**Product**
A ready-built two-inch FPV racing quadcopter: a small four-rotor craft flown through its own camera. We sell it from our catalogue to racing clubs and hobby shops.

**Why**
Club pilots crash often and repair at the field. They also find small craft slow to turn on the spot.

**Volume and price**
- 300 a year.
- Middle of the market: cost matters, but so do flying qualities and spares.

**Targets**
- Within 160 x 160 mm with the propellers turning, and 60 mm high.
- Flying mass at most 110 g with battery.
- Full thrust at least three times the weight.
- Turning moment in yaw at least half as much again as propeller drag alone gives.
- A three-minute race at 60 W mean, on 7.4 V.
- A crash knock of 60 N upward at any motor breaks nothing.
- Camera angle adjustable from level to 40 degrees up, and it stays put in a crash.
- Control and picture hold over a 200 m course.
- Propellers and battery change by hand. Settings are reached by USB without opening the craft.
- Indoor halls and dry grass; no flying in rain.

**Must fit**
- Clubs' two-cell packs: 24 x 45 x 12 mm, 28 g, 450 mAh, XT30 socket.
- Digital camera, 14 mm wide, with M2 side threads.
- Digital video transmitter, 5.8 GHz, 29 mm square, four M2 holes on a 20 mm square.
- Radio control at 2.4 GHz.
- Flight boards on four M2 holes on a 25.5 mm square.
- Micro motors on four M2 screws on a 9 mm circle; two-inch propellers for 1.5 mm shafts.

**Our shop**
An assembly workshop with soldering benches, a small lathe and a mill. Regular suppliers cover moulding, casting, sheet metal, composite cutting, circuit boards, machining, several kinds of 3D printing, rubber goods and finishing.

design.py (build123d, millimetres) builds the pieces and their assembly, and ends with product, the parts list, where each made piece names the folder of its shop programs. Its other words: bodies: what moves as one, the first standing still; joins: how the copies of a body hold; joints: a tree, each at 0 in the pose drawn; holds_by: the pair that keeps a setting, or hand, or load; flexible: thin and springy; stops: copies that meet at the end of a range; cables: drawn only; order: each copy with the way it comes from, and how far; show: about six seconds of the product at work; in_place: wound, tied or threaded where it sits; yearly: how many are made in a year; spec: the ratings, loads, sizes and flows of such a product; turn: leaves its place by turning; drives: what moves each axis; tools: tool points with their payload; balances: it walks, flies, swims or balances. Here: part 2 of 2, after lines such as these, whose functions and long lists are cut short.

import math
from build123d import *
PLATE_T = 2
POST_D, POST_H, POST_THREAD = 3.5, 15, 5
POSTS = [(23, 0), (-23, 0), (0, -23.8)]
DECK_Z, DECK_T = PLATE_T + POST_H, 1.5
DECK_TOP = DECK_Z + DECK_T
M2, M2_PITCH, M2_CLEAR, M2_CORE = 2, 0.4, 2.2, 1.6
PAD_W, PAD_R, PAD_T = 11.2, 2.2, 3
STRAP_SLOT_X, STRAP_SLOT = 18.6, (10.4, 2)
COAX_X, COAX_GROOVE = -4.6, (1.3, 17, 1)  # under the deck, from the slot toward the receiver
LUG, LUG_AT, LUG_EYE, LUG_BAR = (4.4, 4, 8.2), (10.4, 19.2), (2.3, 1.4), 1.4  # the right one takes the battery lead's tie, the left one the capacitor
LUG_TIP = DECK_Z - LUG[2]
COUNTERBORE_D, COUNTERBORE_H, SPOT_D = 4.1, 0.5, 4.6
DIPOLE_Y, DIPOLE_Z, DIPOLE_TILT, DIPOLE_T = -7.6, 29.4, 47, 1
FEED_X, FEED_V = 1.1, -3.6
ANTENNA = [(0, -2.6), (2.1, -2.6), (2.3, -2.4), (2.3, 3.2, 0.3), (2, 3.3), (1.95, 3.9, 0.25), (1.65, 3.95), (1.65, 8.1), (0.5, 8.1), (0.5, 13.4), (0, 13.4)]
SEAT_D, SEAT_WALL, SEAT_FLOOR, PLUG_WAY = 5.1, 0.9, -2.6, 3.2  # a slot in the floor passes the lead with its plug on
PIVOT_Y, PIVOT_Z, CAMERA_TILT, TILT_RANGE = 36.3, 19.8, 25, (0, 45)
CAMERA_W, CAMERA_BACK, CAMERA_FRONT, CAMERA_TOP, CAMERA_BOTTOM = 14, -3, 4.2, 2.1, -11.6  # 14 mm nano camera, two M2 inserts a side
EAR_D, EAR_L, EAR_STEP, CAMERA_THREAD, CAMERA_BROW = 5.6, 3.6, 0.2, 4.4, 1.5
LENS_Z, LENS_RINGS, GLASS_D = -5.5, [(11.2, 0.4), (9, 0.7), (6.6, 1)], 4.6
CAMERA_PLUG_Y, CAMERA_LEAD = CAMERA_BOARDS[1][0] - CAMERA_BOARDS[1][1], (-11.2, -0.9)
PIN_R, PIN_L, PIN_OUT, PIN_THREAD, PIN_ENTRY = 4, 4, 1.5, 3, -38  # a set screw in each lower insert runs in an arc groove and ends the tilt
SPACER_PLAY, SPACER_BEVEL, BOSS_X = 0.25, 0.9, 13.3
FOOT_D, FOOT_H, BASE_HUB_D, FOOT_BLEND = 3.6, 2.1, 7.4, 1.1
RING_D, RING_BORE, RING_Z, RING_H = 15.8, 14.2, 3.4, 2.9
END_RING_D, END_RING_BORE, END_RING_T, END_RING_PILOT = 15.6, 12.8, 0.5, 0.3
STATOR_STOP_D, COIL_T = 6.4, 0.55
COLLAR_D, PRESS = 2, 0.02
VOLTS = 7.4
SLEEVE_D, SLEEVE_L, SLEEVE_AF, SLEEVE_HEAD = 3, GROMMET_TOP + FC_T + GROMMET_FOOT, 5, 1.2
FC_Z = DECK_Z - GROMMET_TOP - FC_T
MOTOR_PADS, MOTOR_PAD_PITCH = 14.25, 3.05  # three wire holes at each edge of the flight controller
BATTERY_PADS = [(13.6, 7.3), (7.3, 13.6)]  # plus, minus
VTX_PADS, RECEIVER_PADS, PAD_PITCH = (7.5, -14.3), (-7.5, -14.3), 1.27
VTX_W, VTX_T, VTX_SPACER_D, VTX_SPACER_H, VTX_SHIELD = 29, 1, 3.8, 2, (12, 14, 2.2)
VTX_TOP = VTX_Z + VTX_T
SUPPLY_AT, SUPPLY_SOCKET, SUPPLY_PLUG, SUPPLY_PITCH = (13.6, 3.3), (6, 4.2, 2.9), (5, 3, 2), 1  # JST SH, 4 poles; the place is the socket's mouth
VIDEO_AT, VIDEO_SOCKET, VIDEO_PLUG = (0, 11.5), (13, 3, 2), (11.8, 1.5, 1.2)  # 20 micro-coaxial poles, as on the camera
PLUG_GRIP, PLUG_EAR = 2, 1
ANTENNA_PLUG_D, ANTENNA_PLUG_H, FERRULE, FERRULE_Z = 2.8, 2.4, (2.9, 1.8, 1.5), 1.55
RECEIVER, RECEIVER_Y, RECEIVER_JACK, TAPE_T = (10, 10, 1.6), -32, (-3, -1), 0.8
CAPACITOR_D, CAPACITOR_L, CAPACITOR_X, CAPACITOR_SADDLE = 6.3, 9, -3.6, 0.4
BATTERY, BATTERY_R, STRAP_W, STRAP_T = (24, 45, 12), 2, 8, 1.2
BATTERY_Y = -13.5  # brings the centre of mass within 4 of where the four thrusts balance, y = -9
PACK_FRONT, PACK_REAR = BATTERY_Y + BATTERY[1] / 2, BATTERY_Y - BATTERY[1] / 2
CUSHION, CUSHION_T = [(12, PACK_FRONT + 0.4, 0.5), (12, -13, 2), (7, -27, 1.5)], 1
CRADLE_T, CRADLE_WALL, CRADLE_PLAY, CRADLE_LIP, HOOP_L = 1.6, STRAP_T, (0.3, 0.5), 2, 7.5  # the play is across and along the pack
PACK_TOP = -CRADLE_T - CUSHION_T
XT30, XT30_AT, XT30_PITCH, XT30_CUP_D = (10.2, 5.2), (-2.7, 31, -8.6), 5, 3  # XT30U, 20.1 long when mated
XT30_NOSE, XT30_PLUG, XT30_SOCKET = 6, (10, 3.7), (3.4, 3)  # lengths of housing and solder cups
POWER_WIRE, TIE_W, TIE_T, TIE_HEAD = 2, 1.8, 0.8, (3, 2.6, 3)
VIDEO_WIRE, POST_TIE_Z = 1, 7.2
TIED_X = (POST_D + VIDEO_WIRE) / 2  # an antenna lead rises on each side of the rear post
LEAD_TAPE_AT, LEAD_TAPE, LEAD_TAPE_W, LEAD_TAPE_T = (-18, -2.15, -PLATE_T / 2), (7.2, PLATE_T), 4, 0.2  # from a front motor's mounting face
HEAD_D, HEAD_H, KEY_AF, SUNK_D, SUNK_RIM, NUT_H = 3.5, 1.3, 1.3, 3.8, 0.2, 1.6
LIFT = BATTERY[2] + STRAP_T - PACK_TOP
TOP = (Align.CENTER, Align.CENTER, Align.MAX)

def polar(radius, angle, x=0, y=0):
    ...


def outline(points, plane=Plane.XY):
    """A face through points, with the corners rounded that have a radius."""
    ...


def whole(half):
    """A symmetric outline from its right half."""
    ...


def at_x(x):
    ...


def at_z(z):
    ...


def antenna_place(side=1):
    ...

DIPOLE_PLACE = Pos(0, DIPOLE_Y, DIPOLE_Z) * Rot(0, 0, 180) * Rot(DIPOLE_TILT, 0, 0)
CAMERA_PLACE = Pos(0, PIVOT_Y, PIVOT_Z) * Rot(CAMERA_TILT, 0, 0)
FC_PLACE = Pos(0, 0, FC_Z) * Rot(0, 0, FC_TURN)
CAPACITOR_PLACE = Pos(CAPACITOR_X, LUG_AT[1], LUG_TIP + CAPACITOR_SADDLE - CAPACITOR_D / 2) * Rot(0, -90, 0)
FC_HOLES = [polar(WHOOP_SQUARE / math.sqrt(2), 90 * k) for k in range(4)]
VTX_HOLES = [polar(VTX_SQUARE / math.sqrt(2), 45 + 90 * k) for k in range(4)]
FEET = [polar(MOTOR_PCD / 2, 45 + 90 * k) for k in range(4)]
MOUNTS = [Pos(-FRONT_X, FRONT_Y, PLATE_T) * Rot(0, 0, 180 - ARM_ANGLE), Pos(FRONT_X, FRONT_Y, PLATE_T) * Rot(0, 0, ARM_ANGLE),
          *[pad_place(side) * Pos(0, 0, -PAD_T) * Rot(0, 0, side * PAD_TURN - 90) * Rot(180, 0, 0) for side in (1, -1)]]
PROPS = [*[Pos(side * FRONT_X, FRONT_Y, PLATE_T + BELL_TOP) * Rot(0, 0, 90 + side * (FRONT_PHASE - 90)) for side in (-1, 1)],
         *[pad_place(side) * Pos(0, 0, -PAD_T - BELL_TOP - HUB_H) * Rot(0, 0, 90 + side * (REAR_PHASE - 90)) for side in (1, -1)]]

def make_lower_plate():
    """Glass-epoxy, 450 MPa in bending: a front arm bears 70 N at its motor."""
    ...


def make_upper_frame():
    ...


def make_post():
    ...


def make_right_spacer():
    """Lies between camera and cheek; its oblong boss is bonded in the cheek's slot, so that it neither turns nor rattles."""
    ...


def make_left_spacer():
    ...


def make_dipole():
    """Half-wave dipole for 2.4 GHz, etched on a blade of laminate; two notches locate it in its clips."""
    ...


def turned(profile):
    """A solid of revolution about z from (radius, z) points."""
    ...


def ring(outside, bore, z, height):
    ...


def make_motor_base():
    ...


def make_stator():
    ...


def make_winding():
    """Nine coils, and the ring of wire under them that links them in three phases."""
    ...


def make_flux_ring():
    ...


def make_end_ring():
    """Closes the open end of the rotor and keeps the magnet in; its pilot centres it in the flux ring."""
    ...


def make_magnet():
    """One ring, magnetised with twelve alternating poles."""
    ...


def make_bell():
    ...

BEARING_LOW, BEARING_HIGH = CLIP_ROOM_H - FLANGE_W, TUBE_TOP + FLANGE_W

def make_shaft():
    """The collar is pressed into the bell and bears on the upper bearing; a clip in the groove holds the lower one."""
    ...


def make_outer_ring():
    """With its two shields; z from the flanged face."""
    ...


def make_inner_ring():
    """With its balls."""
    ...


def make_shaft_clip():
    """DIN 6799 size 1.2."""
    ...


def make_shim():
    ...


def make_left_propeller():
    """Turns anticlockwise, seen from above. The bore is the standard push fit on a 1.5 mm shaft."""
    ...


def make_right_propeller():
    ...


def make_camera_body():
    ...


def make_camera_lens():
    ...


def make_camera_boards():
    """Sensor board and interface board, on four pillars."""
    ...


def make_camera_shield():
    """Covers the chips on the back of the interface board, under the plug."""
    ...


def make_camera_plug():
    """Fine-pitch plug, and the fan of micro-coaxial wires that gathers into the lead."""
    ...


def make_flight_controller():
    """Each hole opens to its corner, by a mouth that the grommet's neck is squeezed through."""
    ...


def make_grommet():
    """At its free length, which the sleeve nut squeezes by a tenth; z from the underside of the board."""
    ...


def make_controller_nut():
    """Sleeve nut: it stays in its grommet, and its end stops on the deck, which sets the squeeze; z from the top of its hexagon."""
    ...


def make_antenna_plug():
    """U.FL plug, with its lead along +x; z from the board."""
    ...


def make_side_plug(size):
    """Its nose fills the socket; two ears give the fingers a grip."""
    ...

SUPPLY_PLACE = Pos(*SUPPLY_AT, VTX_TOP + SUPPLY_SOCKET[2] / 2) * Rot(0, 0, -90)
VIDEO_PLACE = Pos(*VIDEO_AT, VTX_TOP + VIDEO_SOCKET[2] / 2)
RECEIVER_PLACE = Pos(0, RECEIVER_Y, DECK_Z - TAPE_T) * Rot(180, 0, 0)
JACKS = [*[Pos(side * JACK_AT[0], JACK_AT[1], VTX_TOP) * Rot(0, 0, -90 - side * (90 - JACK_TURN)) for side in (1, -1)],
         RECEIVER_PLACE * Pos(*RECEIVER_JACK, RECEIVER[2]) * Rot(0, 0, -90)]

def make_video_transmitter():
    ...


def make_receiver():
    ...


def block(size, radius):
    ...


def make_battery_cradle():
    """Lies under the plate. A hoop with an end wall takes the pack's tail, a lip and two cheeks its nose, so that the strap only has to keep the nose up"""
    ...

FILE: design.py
def make_battery_pad():
    """Cushions the pack and keeps it off the countersunk screws. It is self-adhesive, and peels off for a repair."""
    with BuildPart() as pad:
        extrude(outline(whole(CUSHION)), CUSHION_T)
    return pad.part


def make_battery():
    with BuildPart() as pack:
        Box(*BATTERY, align=TOP)
        fillet(pack.edges().filter_by(Axis.Y), BATTERY_R)
    return pack.part


def xt30_section(wall=0):
    """Two corners are cut off, so that it fits one way only."""
    y, z, cut = XT30[0] / 2 - wall, XT30[1] / 2 - wall, 1.2
    return outline([(-y, -z), (y - cut, -z), (y, cut - z), (y, z - cut), (y - cut, z), (-y, z)], at_x(0))


def xt30_half(housing, cups, way):
    """A housing with its two solder cups, from the mating face at the origin along x."""
    with BuildPart() as half:
        extrude(xt30_section(), housing, dir=(way, 0, 0))
        with BuildSketch(at_x(0)):
            with GridLocations(XT30_PITCH, 1, 2, 1):
                Circle(XT30_CUP_D / 2)
        extrude(amount=way * (housing + cups))
    return half.part


def make_battery_socket():
    """The pack's half, on two short leads."""
    with BuildPart() as socket:
        add(xt30_half(*XT30_SOCKET, -1))
        extrude(xt30_section(0.6), XT30_NOSE)
    return socket.part


def make_battery_plug():
    """The craft's half, on a free lead: the pair hangs under the nose, with room for a finger on both broad sides."""
    with BuildPart() as plug:
        add(xt30_half(*XT30_PLUG, 1))
        extrude(xt30_section(0.6 + PRESS / 2), XT30_NOSE, mode=Mode.SUBTRACT)
    return plug.part


def can(across, long):
    return turned([(0, 0), (across / 2, 0, 0.4), (across / 2, long, 0.4), (0, long)])


def make_strap():
    """Hook-and-loop strap, round the pack and through both slots of the plate."""
    inner, floor = STRAP_SLOT_X - STRAP_SLOT[1] / 2, PACK_TOP - BATTERY[2]
    lean = math.atan2(inner - BATTERY[0] / 2, -floor - BATTERY_R - 0.5)
    corner = BATTERY[0] / 2 - BATTERY_R + BATTERY_R * math.tan(math.pi / 4 - lean / 2)
    with BuildPart() as strap:
        with BuildSketch(Plane.XZ):
            loop = outline(whole([(inner, PLATE_T), (inner, floor + (inner - corner) / math.tan(lean)), (corner, floor, BATTERY_R)]))
            offset(loop, STRAP_T)
            add(loop, mode=Mode.SUBTRACT)
        extrude(amount=STRAP_W / 2, both=True)
    return strap.part


def band(size, wide, thick):
    """A closed band round a rectangle in y and z."""
    with BuildPart() as piece:
        with BuildSketch(Plane.YZ):
            RectangleRounded(size[0] + 2 * thick, size[1] + 2 * thick, thick)
            Rectangle(*size, mode=Mode.SUBTRACT)
        extrude(amount=wide / 2, both=True)
    return piece.part


def make_cable_tie():
    """Draws both battery wires against the tip of the lug."""
    with BuildPart() as tie:
        add(band((LUG[1], LUG_BAR + POWER_WIRE), TIE_W, TIE_T))
        with Locations((0, (LUG[1] + TIE_HEAD[1]) / 2, 0)):
            Box(*TIE_HEAD)
    return tie.part


def make_post_tie():
    """Draws both antenna leads against the rear post, which keeps their slack out of the rear propellers"""
    lean = math.asin((POST_D - VIDEO_WIRE) / 2 / TIED_X)
    wide, deep = POST_D / 2 / math.sin(lean), POST_D / 2 / math.cos(lean)
    with BuildPart() as tie:
        with BuildSketch():
            loop = outline(whole([(0, deep, POST_D / 2), (wide, 0, VIDEO_WIRE / 2), (0, -deep, POST_D / 2)]))
            offset(loop, TIE_T)
            add(loop, mode=Mode.SUBTRACT)
        extrude(amount=TIE_W / 2, both=True)
        with Locations((0, (POST_D + TIE_HEAD[1]) / 2, 0)):
            Box(*TIE_HEAD)
    return tie.part


def make_screw(length):
    """M2 button head screw with a hexagon socket."""
    with BuildPart() as screw:
        add(turned([(0, -length), (M2 / 2 - 0.2, -length), (M2 / 2, 0.2 - length), (M2 / 2, 0), (HEAD_D / 2, 0), (HEAD_D / 2, HEAD_H, 0.9), (0, HEAD_H)]))
        with BuildSketch(at_z(HEAD_H)):
            RegularPolygon(KEY_AF / 2, 6, major_radius=False)
        extrude(amount=-0.9, mode=Mode.SUBTRACT)
    return screw.part


def make_sunk_screw(length):
    """M2 countersunk screw with a hexagon socket; z from the top of its head."""
    with BuildPart() as screw:
        add(turned([(0, -length), (M2 / 2 - 0.2, -length), (M2 / 2, 0.2 - length), (M2 / 2, (M2 - SUNK_D) / 2 - SUNK_RIM), (SUNK_D / 2, -SUNK_RIM), (SUNK_D / 2, 0), (0, 0)]))
        with BuildSketch():
            RegularPolygon(KEY_AF / 2, 6, major_radius=False)
        extrude(amount=-0.8, mode=Mode.SUBTRACT)
    return screw.part


def make_set_screw():
    """ISO 4026 M2 x 4; z from its top."""
    with BuildPart() as screw:
        add(turned([(0, -PIN_L), (M2 / 2 - 0.25, -PIN_L), (M2 / 2, 0.25 - PIN_L), (M2 / 2, 0), (0, 0)]))
        with BuildSketch():
            RegularPolygon(0.45, 6, major_radius=False)
        extrude(amount=-1.5, mode=Mode.SUBTRACT)
    return screw.part


def make_nut():
    """ISO 4032 M2."""
    with BuildPart() as nut:
        with BuildSketch():
            RegularPolygon(2, 6, major_radius=False)
            Circle(M2 / 2, mode=Mode.SUBTRACT)
        extrude(amount=NUT_H)
    return nut.part


# ---- Assembly: the craft stands on its battery strap and the hoop of the cradle
UP, FLIP = Pos(0, 0, LIFT), Rot(180, 0, 0)
MOTORS = [UP * mount for mount in MOUNTS]
BELLS = [motor * Rot(0, 0, turn) for motor, turn in zip(MOTORS, (30, 90, 0, 60))]
BEARINGS = [motor * place for motor in MOTORS for place in (Pos(0, 0, BEARING_LOW), Pos(0, 0, BEARING_HIGH) * FLIP)]
XT30_PLACE = Pos(*XT30_AT) * Rot(90, 0, 0)

if __name__ == "__main__":
    post, base, stator, winding = make_post(), make_motor_base(), make_stator(), make_winding()
    bell, flux_ring, end_ring, magnet, shaft = make_bell(), make_flux_ring(), make_end_ring(), make_magnet(), make_shaft()
    outer_ring, inner_ring, shaft_clip, shim = make_outer_ring(), make_inner_ring(), make_shaft_clip(), make_shim()
    left_propeller, right_propeller = make_left_propeller(), make_right_propeller()
    antenna, antenna_plug, grommet, sleeve_nut, lead_tape = turned(ANTENNA), make_antenna_plug(), make_grommet(), make_controller_nut(), band(LEAD_TAPE, LEAD_TAPE_W, LEAD_TAPE_T)
    screw, sunk_screw = {length: make_screw(length) for length in (4, 5, 6, 10)}, {length: make_sunk_screw(length) for length in (8, 10)}
    nut, set_screw, standoff = make_nut(), make_set_screw(), ring(VTX_SPACER_D, M2_CLEAR, 0, VTX_SPACER_H)
    assembly = Compound(children=[
        UP * make_lower_plate(),  # Lower plate-1
        UP * make_upper_frame(),  # Upper frame-1
        *[UP * Pos(x, y, PLATE_T) * post for x, y in POSTS],  # Post
        *[UP * Pos(x, y, 0) * FLIP * screw[5] for x, y in POSTS[:2]],  # Post screw
        *[UP * Pos(x, y, DECK_TOP) * screw[5] for x, y in POSTS],  # Post screw
        *[motor * base for motor in MOTORS],  # Motor base
        *[motor * stator for motor in MOTORS],  # Stator
        *[motor * winding for motor in MOTORS],  # Winding
        *[place * outer_ring for place in BEARINGS],  # Bearing outer ring
        *[place * inner_ring for place in BEARINGS],  # Bearing inner ring
        *[place * shaft for place in BELLS],  # Motor shaft
        *[place * bell for place in BELLS],  # Bell
        *[place * flux_ring for place in BELLS],  # Flux ring
        *[place * magnet for place in BELLS],  # Magnet
        *[place * Pos(0, 0, RING_Z - END_RING_T) * end_ring for place in BELLS],  # End ring
        *[motor * shim for motor in MOTORS],  # Shim
        *[motor * shaft_clip for motor in MOTORS],  # Shaft clip
        *[motor * Pos(x, y, -PLATE_T) * FLIP * screw[4] for motor in MOTORS[:2] for x, y in FEET],  # Front motor screw
        *[motor * Pos(x, y, -PAD_T) * FLIP * screw[5] for motor in MOTORS[2:] for x, y in FEET],  # Rear motor screw
        *[UP * place * left_propeller for place in PROPS[0::2]],  # Left propeller
        *[UP * place * right_propeller for place in PROPS[1::2]],  # Right propeller
        UP * CAMERA_PLACE * make_camera_body(),  # Camera body-1
        UP * CAMERA_PLACE * Pos(0, CAMERA_FRONT + LENS_RINGS[-1][1], LENS_Z) * Rot(-90, 0, 0) * make_camera_lens(),  # Camera lens-1
        UP * CAMERA_PLACE * make_camera_boards(),  # Camera boards-1
        UP * CAMERA_PLACE * make_camera_shield(),  # Camera shield-1
        UP * CAMERA_PLACE * make_camera_plug(),  # Camera plug-1
        *[UP * CAMERA_PLACE * Pos(side * (CAMERA_W / 2 + PIN_OUT), 0, -PIN_R) * Rot(0, side * 90, 0) * set_screw for side in (1, -1)],  # Stop pin
        UP * make_right_spacer(),  # Right spacer-1
        UP * make_left_spacer(),  # Left spacer-1
        *[UP * Pos(side * BOSS_X, PIVOT_Y, PIVOT_Z) * Rot(0, side * 90, 0) * screw[10] for side in (1, -1)],  # Camera screw
        UP * DIPOLE_PLACE * Pos(0, 0, -DIPOLE_T / 2) * make_dipole(),  # Dipole-1
        *[UP * antenna_place(side) * antenna for side in (1, -1)],  # Video antenna
        UP * FC_PLACE * make_flight_controller(),  # Flight controller-1
        *[UP * Pos(x, y, FC_Z) * grommet for x, y in FC_HOLES],  # Grommet
        *[UP * Pos(x, y, DECK_TOP - COUNTERBORE_H) * screw[6] for x, y in FC_HOLES],  # Controller screw
        *[UP * Pos(x, y, DECK_Z - SLEEVE_L) * sleeve_nut for x, y in FC_HOLES],  # Controller nut
        UP * make_video_transmitter(),  # Video transmitter-1
        *[UP * place * antenna_plug for place in JACKS],  # Antenna plug
        UP * SUPPLY_PLACE * make_side_plug(SUPPLY_PLUG),  # Transmitter plug-1
        UP * VIDEO_PLACE * make_side_plug(VIDEO_PLUG),  # Video plug-1
        *[UP * Pos(x, y, PLATE_T) * standoff for x, y in VTX_HOLES],  # Transmitter spacer
        *[UP * Pos(x, y, -CRADLE_T) * FLIP * sunk_screw[10] for x, y in VTX_HOLES],  # Transmitter screw
        UP * Pos(*POSTS[2], -CRADLE_T) * FLIP * sunk_screw[8],  # Countersunk screw-1
        *[UP * Pos(x, y, VTX_TOP) * nut for x, y in VTX_HOLES],  # Transmitter nut
        UP * RECEIVER_PLACE * Pos(0, 0, -TAPE_T) * block((*RECEIVER[:2], TAPE_T), 1),  # Receiver tape-1
        UP * RECEIVER_PLACE * make_receiver(),  # Receiver-1
        UP * CAPACITOR_PLACE * can(CAPACITOR_D, CAPACITOR_L),  # Capacitor-1
        UP * Pos(*LUG_AT, LUG_TIP + (LUG_BAR - POWER_WIRE) / 2) * make_cable_tie(),  # Cable tie-1
        UP * Pos(*POSTS[2], POST_TIE_Z) * make_post_tie(),  # Post tie-1
        *[motor * Pos(LEAD_TAPE_AT[0], side * LEAD_TAPE_AT[1], LEAD_TAPE_AT[2]) * lead_tape for motor, side in zip(MOTORS, (-1, 1))],  # Lead tape
        UP * make_battery_cradle(),  # Battery cradle-1
        UP * Pos(0, 0, PACK_TOP) * make_battery_pad(),  # Battery pad-1
        UP * Pos(0, BATTERY_Y, PACK_TOP) * make_battery(),  # Battery-1
        UP * XT30_PLACE * make_battery_socket(),  # Battery socket-1
        UP * XT30_PLACE * make_battery_plug(),  # Battery plug-1
        UP * make_strap(),  # Battery strap-1
    ])


def lifted(x, y, z):
    return [x, y, z + LIFT]


def point(place, x=0, y=0, z=0):
    return list((place * Pos(x, y, z)).position)


def way(place, x=0, y=0, z=1):
    return list((place * Pos(x, y, z)).position - place.position)


def copies(name, first, last=None):
    return [f"{name}-{k}" for k in range(first, (last or first) + 1)]


def thread(male, start, end):
    return {"male": male, "d": M2, "pitch": M2_PITCH, "from": list(start), "to": list(end)}


def bought_screw(length, finish="blackened steel", grade="class 10.9"):
    return {"bought": f"button head screw M2x{length}, hexagon socket, {grade}, with thread-lock patch", "material": "steel", "finish": finish, "threads": [thread(True, (0, 0, 0), (0, 0, -length))]}


def bought_sunk_screw(length):
    return {"bought": f"countersunk screw M2x{length}, hexagon socket, class 10.9, with thread-lock patch", "material": "steel", "finish": "blackened steel",
            "threads": [thread(True, (0, 0, -HEAD_H), (0, 0, -length))]}


ROTORS = ["front left rotor", "front right rotor", "rear right rotor", "rear left rotor"]
PROPELLERS = ["Left propeller-1", "Right propeller-1", "Left propeller-2", "Right propeller-2"]
CAMERA = ["Camera body-1", "Camera lens-1", "Camera boards-1", "Camera shield-1", "Camera plug-1"]
CAMERA_NAME, BATTERY_NAME = "digital FPV nano camera 14 mm with brass inserts, 5 V 1 W", "LiPo battery 2S 7.4 V 450 mAh 75C with XT30 socket"
MOTOR_NAME = "brushless motor 1202.5, 8000 rpm/V, 7.4 V, 3.5 A, 7 A peak, balanced, 1.5 mm shaft"
RED = "#c4101c"
ABOVE, BELOW = [0, 0, 1], [0, 0, -1]
OPEN = 25  # every lead from the upper level to the transmitter has the slack for this lift


def motor_part(material, finish, **more):
    return {"bought": MOTOR_NAME, "material": material, "finish": finish, **more}


def bought_propeller(hand):
    return {"bought": f"three-blade propeller 2 inch, {hand}, push fit on a 1.5 mm shaft", "material": "PC", "finish": "#a00c12 plastic"}


def bearings(name, k):
    return copies(f"Bearing {name} ring", 2 * k - 1, 2 * k)


def rotor(k):
    return [*(f"{name}-{k}" for name in ("Motor shaft", "Bell", "Flux ring", "Magnet", "End ring", "Shim", "Shaft clip")), *bearings("inner", k)]


def put(names, source=None, travel=20):
    return {"put": [names] if isinstance(names, str) else names, **({"from": source, "travel": travel} if source else {})}


def mount_steps(k):
    place, first = MOTORS[k - 1], 1 if k % 2 else 5
    return [put([f"Motor base-{k}", f"Stator-{k}", f"Winding-{k}", *bearings("outer", k), *rotor(k)], way(place)),
            put(copies("Front motor screw" if k < 3 else "Rear motor screw", first, first + 3), way(place, z=-1))]


def headings(points, first=None, last=None):
    ways = [(b - a).normalized() for a, b in zip(points, points[1:])]
    return [w.normalized() for w in (Vector(first or ways[0]), *(a + b for a, b in zip(ways, ways[1:])), Vector(last or ways[-1]))]


def lead(d, finish, points, first=None, last=None, body="frame", side=1):
    """A cable through points; first and last are its directions at the ends, and side -1 mirrors it."""
    points = [Vector(p) for p in points]
    return {"d": d, "finish": finish, "through": [[body if k == 0 else "frame", lifted(side * p.X, p.Y, p.Z), [side * w.X, w.Y, w.Z]]
                                                  for k, (p, w) in enumerate(zip(points, headings(points, first, last)))]}


def ribbon(d, finishes, points, pitches, first, last, side=1):
    """Wires side by side. pitches: the step from wire to wire at the first point and at the last."""
    points, steps = [Vector(p) for p in points], [Vector(pitches[0])]
    for heading in headings(points, first, last)[1:-1]:
        steps.append((steps[-1] - heading * steps[-1].dot(heading)).normalized() * (d + 0.05))
    steps[1] *= 1.4  # they close up gradually
    steps.append(Vector(pitches[1]) * math.copysign(1, Vector(pitches[1]).dot(steps[-1])))
    return [lead(d, finish, [p + step * (k - (len(finishes) - 1) / 2) for p, step in zip(points, steps)], first, last, side=side) for k, finish in enumerate(finishes)]


def phase_leads(turn, mount, points, side):
    """Three wires from an edge of the flight controller to the winding of a right-hand motor."""
    edge = FC_PLACE * Rot(0, 0, turn)
    return ribbon(PHASE_WIRE, ["black rubber"] * 3, [point(edge, MOTOR_PADS), *points, *(point(mount, *p) for p in MOTOR_EXIT)],
                  (way(edge, 0, MOTOR_PAD_PITCH, 0), way(mount, 0, PHASE_WIRE + 0.05, 0)), BELOW, way(mount, 1, 0, 0.7), side)


def power_leads(finish, pad, before, after, pole):
    """From the flight controller through the tie and the arm's window to the plug; and from the pack to the socket. pole: -1 plus, 1 minus."""
    tied = (LUG_AT[0], LUG_AT[1] + pole * POWER_WIRE / 2, LUG_TIP - POWER_WIRE / 2)
    plug, socket = (point(XT30_PLACE, end, pole * XT30_PITCH / 2) for end in (sum(XT30_PLUG), -sum(XT30_SOCKET)))
    return [lead(POWER_WIRE, finish, [pad, *before, tied, *after, plug], BELOW, (-1, 0, 0)),
            lead(POWER_WIRE, finish, [*[(x, y, socket[2]) for x, y in PACK_LEAD], socket], (0, 1, 0), (1, 0, 0))]


PHASE_WIRE, SIGNAL_WIRE = 0.8, 0.6
SERIAL_WIRES = ["black rubber", "red rubber", "grey rubber", "grey rubber"]  # ground, supply, out, in
PLUS_PAD, MINUS_PAD = (point(FC_PLACE, *pad) for pad in BATTERY_PADS)
PLUS_LEAD = [(5.4, 15.9, 10.2), (7.5, 17.3, 8.3)], [(16.5, 17.7, 7.2), (21.6, 18.1, 2.8), (22, 23, -6.3), (16.9, 28.9, -10.4)]  # before and after the tie
MINUS_LEAD = [(-2.8, 16, 9.5), (3.4, 19.9, 7.4)], [(15.8, 20.4, 7), (20.4, 21.7, 2.9), (20.8, 25.3, -2.3), (17.1, 29.1, -5.4)]
PACK_LEAD = [(-9, PACK_FRONT), (-10.7, 14.1), (-14.3, 19.7), (-15.5, 25.2), (-13.5, 29.2)]
CAPACITOR_LEGS = [point(CAPACITOR_PLACE, y=y) for y in (1.25, -1.25)]
FERRULES = [point(place, FERRULE[0], 0, FERRULE_Z) for place in JACKS]
MOTOR_EXIT = [(-7.6, 0, 1), (-6, 0, 1.6), (-4.6, 0, RING_Z - COIL_T - 0.2)]
FRONT_LEADS = [point(MOUNTS[1], *p) for p in ((-38.6, 4.8, 7.3), (-32.5, 2.8, 3.9), (-25.7, 0.6, 0.8), (-20.5, 0.15, -0.5), (-15.5, 0.15, -0.5), (-11, 0.1, -0.1))]
REAR_LEADS = [(12.8, -11.5, 9.8), (16.2, -14.2, 10.8), (18.5, -16.7, 14.1), (19.8, -19.6, 16.1), (21.2, -23.2, 16.3), (22.1, -27.4, 15.9), (22.6, -35.1, 15.9), (24.1, -42.2, 16.4)]
SUPPLY_LEAD = [point(SUPPLY_PLACE, y=PLUG_GRIP), (18.2, 3.9, 9.1), (16.5, 3.8, 11.8), (8.6, 4.2, 11.3), (3.4, 3.4, 9.9), (0.4, -1, 9.8), (3.6, -5.1, 10), (8.4, -5.8, 9.5), (12.6, -5.3, 9.9), point(FC_PLACE, *VTX_PADS)]
RECEIVER_LEAD = [point(FC_PLACE, *RECEIVER_PADS), (5.1, -17.7, 11.3), (4.9, -20.6, 11.3), (3.8, -24.3, 14), point(RECEIVER_PLACE, 3, -RECEIVER[1] / 2, RECEIVER[2] / 2)]
CAMERA_LOOP = [point(CAMERA_PLACE, 0, *CAMERA_LEAD), (0.5, 23.8, 11.1), (1.8, 21.9, 7), (3.9, 19.3, 4), (8.1, 16.3, 2.8), (12, 17.7, 2.6), (12.3, 22.3, 2.6), (7.4, 24.4, 3.2), (2.3, 21.5, 4.2), (0.4, 17.3, 5.4),
               point(VIDEO_PLACE, y=PLUG_GRIP)]
DIPOLE_LEAD = [FERRULES[2], (-3.7, -24.7, 14.3), (-4.4, -20.8, 16.5), (COAX_X, -17, 17.5), (COAX_X, -11, 17.5), (COAX_X, -5.4, 17.5), (COAX_X, -2, 18.8), (COAX_X, -0.6, 22.4), (-4.1, -2, 25.6), (-2.2, -3.8, 27),
               point(DIPOLE_PLACE, 0, FEED_V, DIPOLE_T / 2 + 0.4)]

VIDEO_LEAD = [FERRULES[0], (6.7, -6.8, 7.7), (3.5, -9.4, 7.8), (3, -13.2, 6.7), (4.9, -15.7, 5.8), (7.9, -18.6, 4.8), (8, -21.5, 3.3), (5.6, -23.7, 2.9), (3.2, -24.2, 4.4),
              *[(TIED_X, POSTS[2][1], POST_TIE_Z + step) for step in (-0.7, 0.7)], (2.1, -24.6, 9.5), (1.5, -27.5, 11.1), (0.8, -36.1, 11.5), (3.5, -43.2, 13.4),
              point(antenna_place(), z=SEAT_FLOOR - 3), point(antenna_place(), z=SEAT_FLOOR)]
PACK_SWING = 3.5  # the pack goes into the hoop tail first, with its nose so many degrees down

product = {
    "name": "Two-inch V-tail FPV quadcopter",
    "yearly": 300,
    "pieces": {
        "Lower plate": {"folder": "lower_plate", "material": "FR4", "finish": "#d8d8d8 plastic"},
        "Upper frame": {"folder": "upper_frame", "material": "PA12", "finish": f"{RED} paint"},
        "Post": {"folder": "post", "material": "aluminium 6061-T6", "finish": "black anodised",
                 "threads": [thread(False, (0, 0, 0), (0, 0, POST_THREAD)), thread(False, (0, 0, POST_H), (0, 0, POST_H - POST_THREAD))]},
        "Right spacer": {"folder": "right_spacer", "material": "PA12", "finish": "white plastic"},
        "Left spacer": {"folder": "left_spacer", "material": "PA12", "finish": "white plastic"},
        "Dipole": {"folder": "dipole", "material": "FR4", "finish": "black plastic"},
        "Flight controller": {"folder": "flight_controller", "material": "FR4", "finish": "black plastic"},
        "Controller nut": {"folder": "controller_nut", "material": "aluminium 6061-T6", "finish": "black anodised", "threads": [thread(False, (0, 0, SLEEVE_L), (0, 0, -SLEEVE_HEAD))]},
        "Battery cradle": {"folder": "battery_cradle", "material": "PA12", "finish": "black paint"},
        "Battery pad": {"folder": "battery_pad", "material": "rubber EPDM", "finish": "black rubber"},
        "Motor base": motor_part("aluminium", "black anodised", grams=0.55, threads=[thread(False, (x, y, 0), (x, y, FOOT_H)) for x, y in FEET]),
        "Stator": motor_part("electrical steel", "#9aa0a0 paint", grams=0.9),
        "Winding": motor_part("copper", "copper", grams=0.6),
        "Bearing outer ring": motor_part("bearing steel", "steel", grams=0.1),
        "Bearing inner ring": motor_part("bearing steel", "steel", grams=0.04),
        "Motor shaft": motor_part("stainless steel", "stainless steel", grams=0.2),
        "Bell": motor_part("aluminium", "aluminium", grams=0.4),
        "Flux ring": motor_part("steel", "blackened steel", grams=0.95),
        "Magnet": motor_part("neodymium", "nickel", grams=0.6),
        "End ring": motor_part("aluminium", "aluminium", grams=0.06),
        "Shaft clip": motor_part("spring steel", "steel"),
        "Shim": motor_part("brass", "brass"),
        "Left propeller": bought_propeller("anticlockwise"),
        "Right propeller": bought_propeller("clockwise"),
        "Camera body": {"bought": CAMERA_NAME, "material": "ABS", "finish": "#4a4a4a plastic", "grams": 2,
                        "threads": [thread(False, (side * face, 0, z), (side * (face - deep), 0, z))
                                    for side in (1, -1) for face, z, deep in ((CAMERA_W / 2, 0, CAMERA_THREAD), (CAMERA_W / 2 - EAR_STEP, -PIN_R, PIN_THREAD))]},
        "Camera lens": {"bought": CAMERA_NAME, "material": "glass", "finish": "clear"},
        "Camera boards": {"bought": CAMERA_NAME, "material": "FR4", "finish": "#c9c6a4 plastic", "grams": 0.8},
        "Camera shield": {"bought": CAMERA_NAME, "material": "stainless steel", "finish": "#3a3a3a paint", "grams": 0.1},
        "Camera plug": {"bought": CAMERA_NAME, "material": "stainless steel", "finish": "stainless steel", "grams": 0.2},
        "Video transmitter": {"bought": "digital video transmitter 5.8 GHz, 29 x 29, 5 V 3 W, with thermal cut-back", "material": "FR4", "finish": "#333333 plastic", "grams": 6},
        "Video plug": {"bought": "micro-coaxial plug, 20 poles, on the video lead", "material": "stainless steel", "finish": "stainless steel", "grams": 0.2},
        "Transmitter plug": {"bought": "JST plug SHR-04V-S-B, 4 poles of 1 A", "material": "PA6", "finish": "white plastic", "grams": 0.05},
        "Antenna plug": {"bought": "coaxial plug U.FL, crimped on the lead", "material": "brass", "finish": "gold", "grams": 0.05},
        "Video antenna": {"bought": "sleeve antenna 5.8 GHz with moulded foot and coaxial lead", "material": "ABS", "finish": "black plastic", "grams": 0.6},
        "Receiver": {"bought": "radio receiver 2.4 GHz with U.FL socket, 10 x 10, 5 V 0.3 W", "material": "FR4", "finish": "black plastic", "grams": 0.5},
        "Receiver tape": {"bought": "double-sided foam tape 10 x 10", "material": "foam", "finish": "dark grey foam"},
        "Capacitor": {"bought": "low-ESR electrolytic capacitor 330 uF 16 V", "material": "aluminium", "finish": "black plastic", "grams": 0.5},
        "Grommet": {"bought": "silicone damping grommet 3 x 4 x 5.4", "material": "silicone", "finish": "black rubber"},
        "Transmitter spacer": {"bought": "nylon spacer M2 x 2", "material": "PA6", "finish": "black plastic"},
        "Battery": {"bought": BATTERY_NAME, "material": "lithium polymer", "finish": "#1c1c1c plastic", "grams": 28},
        "Battery socket": {"bought": BATTERY_NAME, "material": "PA6", "finish": "yellow plastic", "grams": 0.9},
        "Battery plug": {"bought": "power plug XT30U-M, 15 A, 30 A peak", "material": "PA6", "finish": "yellow plastic", "grams": 0.8},
        "Battery strap": {"bought": "hook-and-loop battery strap 8 x 130", "material": "fabric", "finish": "black fabric", "grams": 0.7, "flexible": True},
        "Cable tie": {"bought": "cable tie 1.8 x 71, cut short", "material": "PA6", "finish": "black plastic", "flexible": True},
        "Post tie": {"bought": "cable tie 1.8 x 71, cut short", "material": "PA6", "finish": "black plastic", "flexible": True},
        "Lead tape": {"bought": "cloth tape 4 wide", "material": "fabric", "finish": "#d8d8d8 fabric"},
        "Post screw": bought_screw(5),
        "Front motor screw": bought_screw(4),
        "Rear motor screw": bought_screw(5),
        "Camera screw": bought_screw(10, "stainless steel", "A2"),
        "Controller screw": bought_screw(6),
        "Transmitter screw": bought_sunk_screw(10),
        "Countersunk screw": bought_sunk_screw(8),
        "Stop pin": {"bought": "ISO4026 M2x4"},  # set with thread lock
        "Transmitter nut": {"bought": "ISO4032 M2"},
    },
    "bodies": {"frame": ["Lower plate-1", "Upper frame-1"], **{name: [*rotor(k), PROPELLERS[k - 1]] for k, name in enumerate(ROTORS, 1)},
               "camera": [*CAMERA, *copies("Stop pin", 1, 2), *copies("Camera screw", 1, 2)]},
    "joins": [*[[propeller, f"Motor shaft-{k}", "press"] for k, propeller in enumerate(PROPELLERS, 1)],
              ["Dipole-1", "Upper frame-1", "snap"], ["Right spacer-1", "Upper frame-1", "glue"], ["Left spacer-1", "Upper frame-1", "glue"],
              *[[antenna, "Upper frame-1", "glue"] for antenna in copies("Video antenna", 1, 2)],  # with silicone, which peels out when an antenna is changed
              *[[plug, "Video transmitter-1", "press"] for plug in (*copies("Antenna plug", 1, 2), "Transmitter plug-1", "Video plug-1")],
              ["Antenna plug-3", "Receiver-1", "press"],  # these five plugs click in
              ["Receiver tape-1", "Upper frame-1", "glue"], ["Receiver-1", "Receiver tape-1", "glue"],
              ["Capacitor-1", "Upper frame-1", "glue"], ["Battery pad-1", "Battery cradle-1", "glue"],
              ["Cable tie-1", "Upper frame-1", "tie"], ["Post tie-1", "Post-3", "tie"], *[[tape, "Lower plate-1", "glue"] for tape in copies("Lead tape", 1, 2)],
              ["Battery strap-1", "Battery-1", "tie"], ["Battery strap-1", "Lower plate-1", "tie"],  # closed by hook and loop
              ["Battery plug-1", "Battery socket-1", "press"]],  # held by its sprung contacts
    "joints": [*[{"name": name, "type": "hinge", "on": "frame", "moves": name, "at": point(motor, z=RING_Z), "axis": way(motor, z=1 if k < 2 else -1)} for k, (name, motor) in enumerate(zip(ROTORS, MOTORS))],
               {"name": "camera tilt", "type": "hinge", "on": "frame", "moves": "camera", "at": lifted(0, PIVOT_Y, PIVOT_Z), "axis": [1, 0, 0],
                "range": [end - CAMERA_TILT for end in TILT_RANGE], "holds_by": ["Camera screw-1", "Right spacer-1"]}],
    "stops": [{"joint": "camera tilt", "at": end - CAMERA_TILT, "between": ["Stop pin-1", "Right spacer-1"]} for end in TILT_RANGE],
    # 8000 rpm/V is 1.19 mN m an ampere, and idling takes 0.4 A. Rated 3.5 A; 7 A for the tenth of a second of speeding up.
    # The propeller asks 1.5 mN m (1.7 A) in a hover at 22,000 rpm, and 5.6 mN m (5 A) in bursts at 42,000, where it gives 0.9 to 1 N.
    "drives": [{"joint": name, "by": [f"Stator-{k}", f"Flux ring-{k}"], "rated": 0.0037, "peak": 0.0078, "speed": 42000 * 6, "brake": False} for k, name in enumerate(ROTORS, 1)],
    "tools": [{"on": "Camera lens-1", "at": point(UP * CAMERA_PLACE, 0, CAMERA_FRONT + LENS_RINGS[-1][1], LENS_Z), "payload_kg": 0}],
    "balances": True,
    # VBAT: 7.4 V from the pack (33 A, 0.065 ohm with its leads); 8 A in the mean, 21 A in bursts of full throttle, 29 A at the peak. It passes the XT30 plug
    # (15 A, 30 A peak), which is the only switch, two 18 AWG wires to J1 and J2, which also take the capacitor, and two shunts in parallel. As on all racing craft there is no fuse.
    # The processor reads the shunts and takes the throttle back at 29 A.
    # Motors: each on its own gate driver and bridge of six N-channel transistors (12 A, 30 A pulsed), by three 26 AWG wires soldered into J3 to J14.
    # The driver interlocks each leg, with 0.2 us of dead time. The bridges brake, and read the back-EMF in place of an encoder.
    # Each motor's processor ramps the duty to keep to 7 A (unramped, one motor could take 11.4 A from a full pack), and turns a blocked motor off when its back-EMF stays away.
    # +5V: step-down converter on the flight controller, 2 A, always on: video transmitter (four wires from J15, 0.8 A), which feeds the camera and both tail antennas;
    # receiver (four wires from J16, 0.06 A) with the dipole. J15 and J16 have one pin-out: ground, +5V, out, in.
    # +4V5: through a diode each from +5V and from USB (J17, by an adapter lead), so that USB feeds only the +3V3 regulator, and neither transmitter, receiver nor motors.
    # +3V3: regulator on +4V5, 0.5 A: processor, inertial sensor, four motor processors. It holds until the pack sags to 4 V.
    # Stop: the radio's arming switch, or loss of signal, turns all bridges off. A divider reads the pack: at 7 V the pilot is warned, and under 6 V the throttle
    # is taken back
    "cables": [*(wire for side in (1, -1) for wire in (*phase_leads(0, MOUNTS[1], FRONT_LEADS, side), *phase_leads(270, MOUNTS[2], REAR_LEADS, side))),
               *power_leads("red rubber", PLUS_PAD, *PLUS_LEAD, -1), *power_leads("black rubber", MINUS_PAD, *MINUS_LEAD, 1),
               lead(SIGNAL_WIRE, "red rubber", [CAPACITOR_LEGS[0], (-0.6, 19.2, 6.4), (1.8, 15.2, 8), (3.3, 14, 11), point(FC_PLACE, BATTERY_PADS[0][0] - 1.2, BATTERY_PADS[0][1] + 0.5)], (1, 0, 0), ABOVE),
               lead(SIGNAL_WIRE, "black rubber", [CAPACITOR_LEGS[1], (-1.3, 16.2, 6.4), (-1.9, 13.6, 8.8), point(FC_PLACE, BATTERY_PADS[1][0] + 0.5, BATTERY_PADS[1][1] - 1.2)], (1, 0, 0), ABOVE),
               *ribbon(SIGNAL_WIRE, SERIAL_WIRES, SUPPLY_LEAD, (way(SUPPLY_PLACE, SUPPLY_PITCH, 0, 0), way(FC_PLACE, PAD_PITCH, 0, 0)), (1, 0, 0), ABOVE),
               *ribbon(SIGNAL_WIRE, SERIAL_WIRES, RECEIVER_LEAD, (way(FC_PLACE, PAD_PITCH, 0, 0), (SUPPLY_PITCH, 0, 0)), BELOW, (0, -1, 0)),
               lead(1, "grey rubber", CAMERA_LOOP, way(CAMERA_PLACE, 0, -1, 0), (0, -1, 0), "camera"),
               lead(0.8, "black rubber", DIPOLE_LEAD, (0, 1, 0), (1, 0, 0)),
               *[lead(VIDEO_WIRE, "black rubber", VIDEO_LEAD, way(JACKS[0], 1, 0, 0), side=side) for side in (1, -1)]],
    "order": [{"group": "controller", "steps": [put("Flight controller-1"), put(copies("Grommet", 1, 4), ABOVE), put(copies("Controller nut", 1, 4), BELOW)]},
              {"group": "camera unit", "steps": [put(CAMERA), put("Stop pin-1", [1, 0, 0]), put("Stop pin-2", [-1, 0, 0])]},
              # The upper level is built complete, with its underside open to spanner, soldering iron and finger. The dipole's lead is laid in its groove
              # before the controller covers it; the four motors, the receiver, the capacitor and the leads of battery and transmitter are soldered to the controller here.
              {"group": "upper level", "steps": [put("Upper frame-1"),
                                                 {"put": ["Right spacer-1"], "path": [[-4, 0, 0], [0, 0, 20]]}, {"put": ["Left spacer-1"], "path": [[4, 0, 0], [0, 0, 20]]},
                                                 {"put": ["@camera unit"], "path": [[0, *polar(7.5, PIN_ENTRY)], [0, 25, 0]]}, put("Camera screw-1", [1, 0, 0]), put("Camera screw-2", [-1, 0, 0]),
                                                 put("Dipole-1", way(DIPOLE_PLACE, 0, 1, 0)), put("@controller", BELOW), put(copies("Controller screw", 1, 4), ABOVE),
                                                 put("Receiver tape-1", BELOW), put("Receiver-1", BELOW), put("Antenna plug-3", BELOW),
                                                 put("Capacitor-1", BELOW), {"put": ["Cable tie-1"], "in_place": "tied"}, *mount_steps(3), *mount_steps(4),
                                                 *[put(f"Video antenna-{k}", way(antenna_place(side))) for k, side in ((1, 1), (2, -1))]]},
              put("Lower plate-1"), put("Battery cradle-1", BELOW), put(copies("Post", 1, 3), ABOVE), put([*copies("Post screw", 1, 2), "Countersunk screw-1"], BELOW),
              put(copies("Transmitter screw", 1, 4), BELOW), put(copies("Transmitter spacer", 1, 4), ABOVE), put("Video transmitter-1", ABOVE),
              put(copies("Transmitter nut", 1, 4), ABOVE), put("Battery pad-1", BELOW),
              # With the upper level held open, 30 mm over the transmitter's shield, its four plugs go in and the battery plug is passed through the right window.
              put(copies("Antenna plug", 1, 2), ABOVE, 5), put("Transmitter plug-1", [1, 0, 0], 4), put("Video plug-1", [0, 1, 0], 4),
              put("@upper level", ABOVE, OPEN), put(copies("Post screw", 3, 5), ABOVE),
              # The antenna leads are drawn straight from the tail and tied, with their slack ahead of the post; the tie is cut before the craft is opened.
              {"put": ["Post tie-1"], "in_place": "tied"},
              # The front motors come on their leads, which have no slack to reach a blade; they come off again before the craft is opened.
              *mount_steps(1), *mount_steps(2), {"put": copies("Lead tape", 1, 2), "in_place": "wound"},
              *[put(name, way(motor)) for name, motor in zip(PROPELLERS, MOTORS)],
              {"put": ["Battery-1"], "turn": {"at": lifted(0, PACK_REAR + HOOP_L - CRADLE_PLAY[1], PACK_TOP - BATTERY[2] / 2), "axis": [1, 0, 0], "angle": -PACK_SWING},
               "path": [[0, *polar(HOOP_L + 1, -PACK_SWING)], [0, 0, -20]]},
              {"put": ["Battery strap-1"], "in_place": "threaded"}, put("Battery plug-1", [1, 0, 0], 10), put("Battery socket-1", [-1, 0, 0], 10)],
    "show": [{"move": {"camera tilt": -20}, "seconds": 0.7}, {"move": {"camera tilt": 15}, "seconds": 0.8},
             *[{"move": dict(zip(ROTORS, (front, -front, rear, -rear))), "seconds": 1.5, "steady": True} for front, rear in ((540, 540), (1980, 1980), (3240, 3960))]],
    "spec": {"grams": 98,
             "volts": VOLTS, "watts": 60,  # the mean of a three-minute race; 30 in a hover, 155 at full throttle
             "loads": [{"on": f"Motor base-{k}", "newtons": 1, "way": way(place)} for k, place in enumerate(PROPS, 1)]},
}
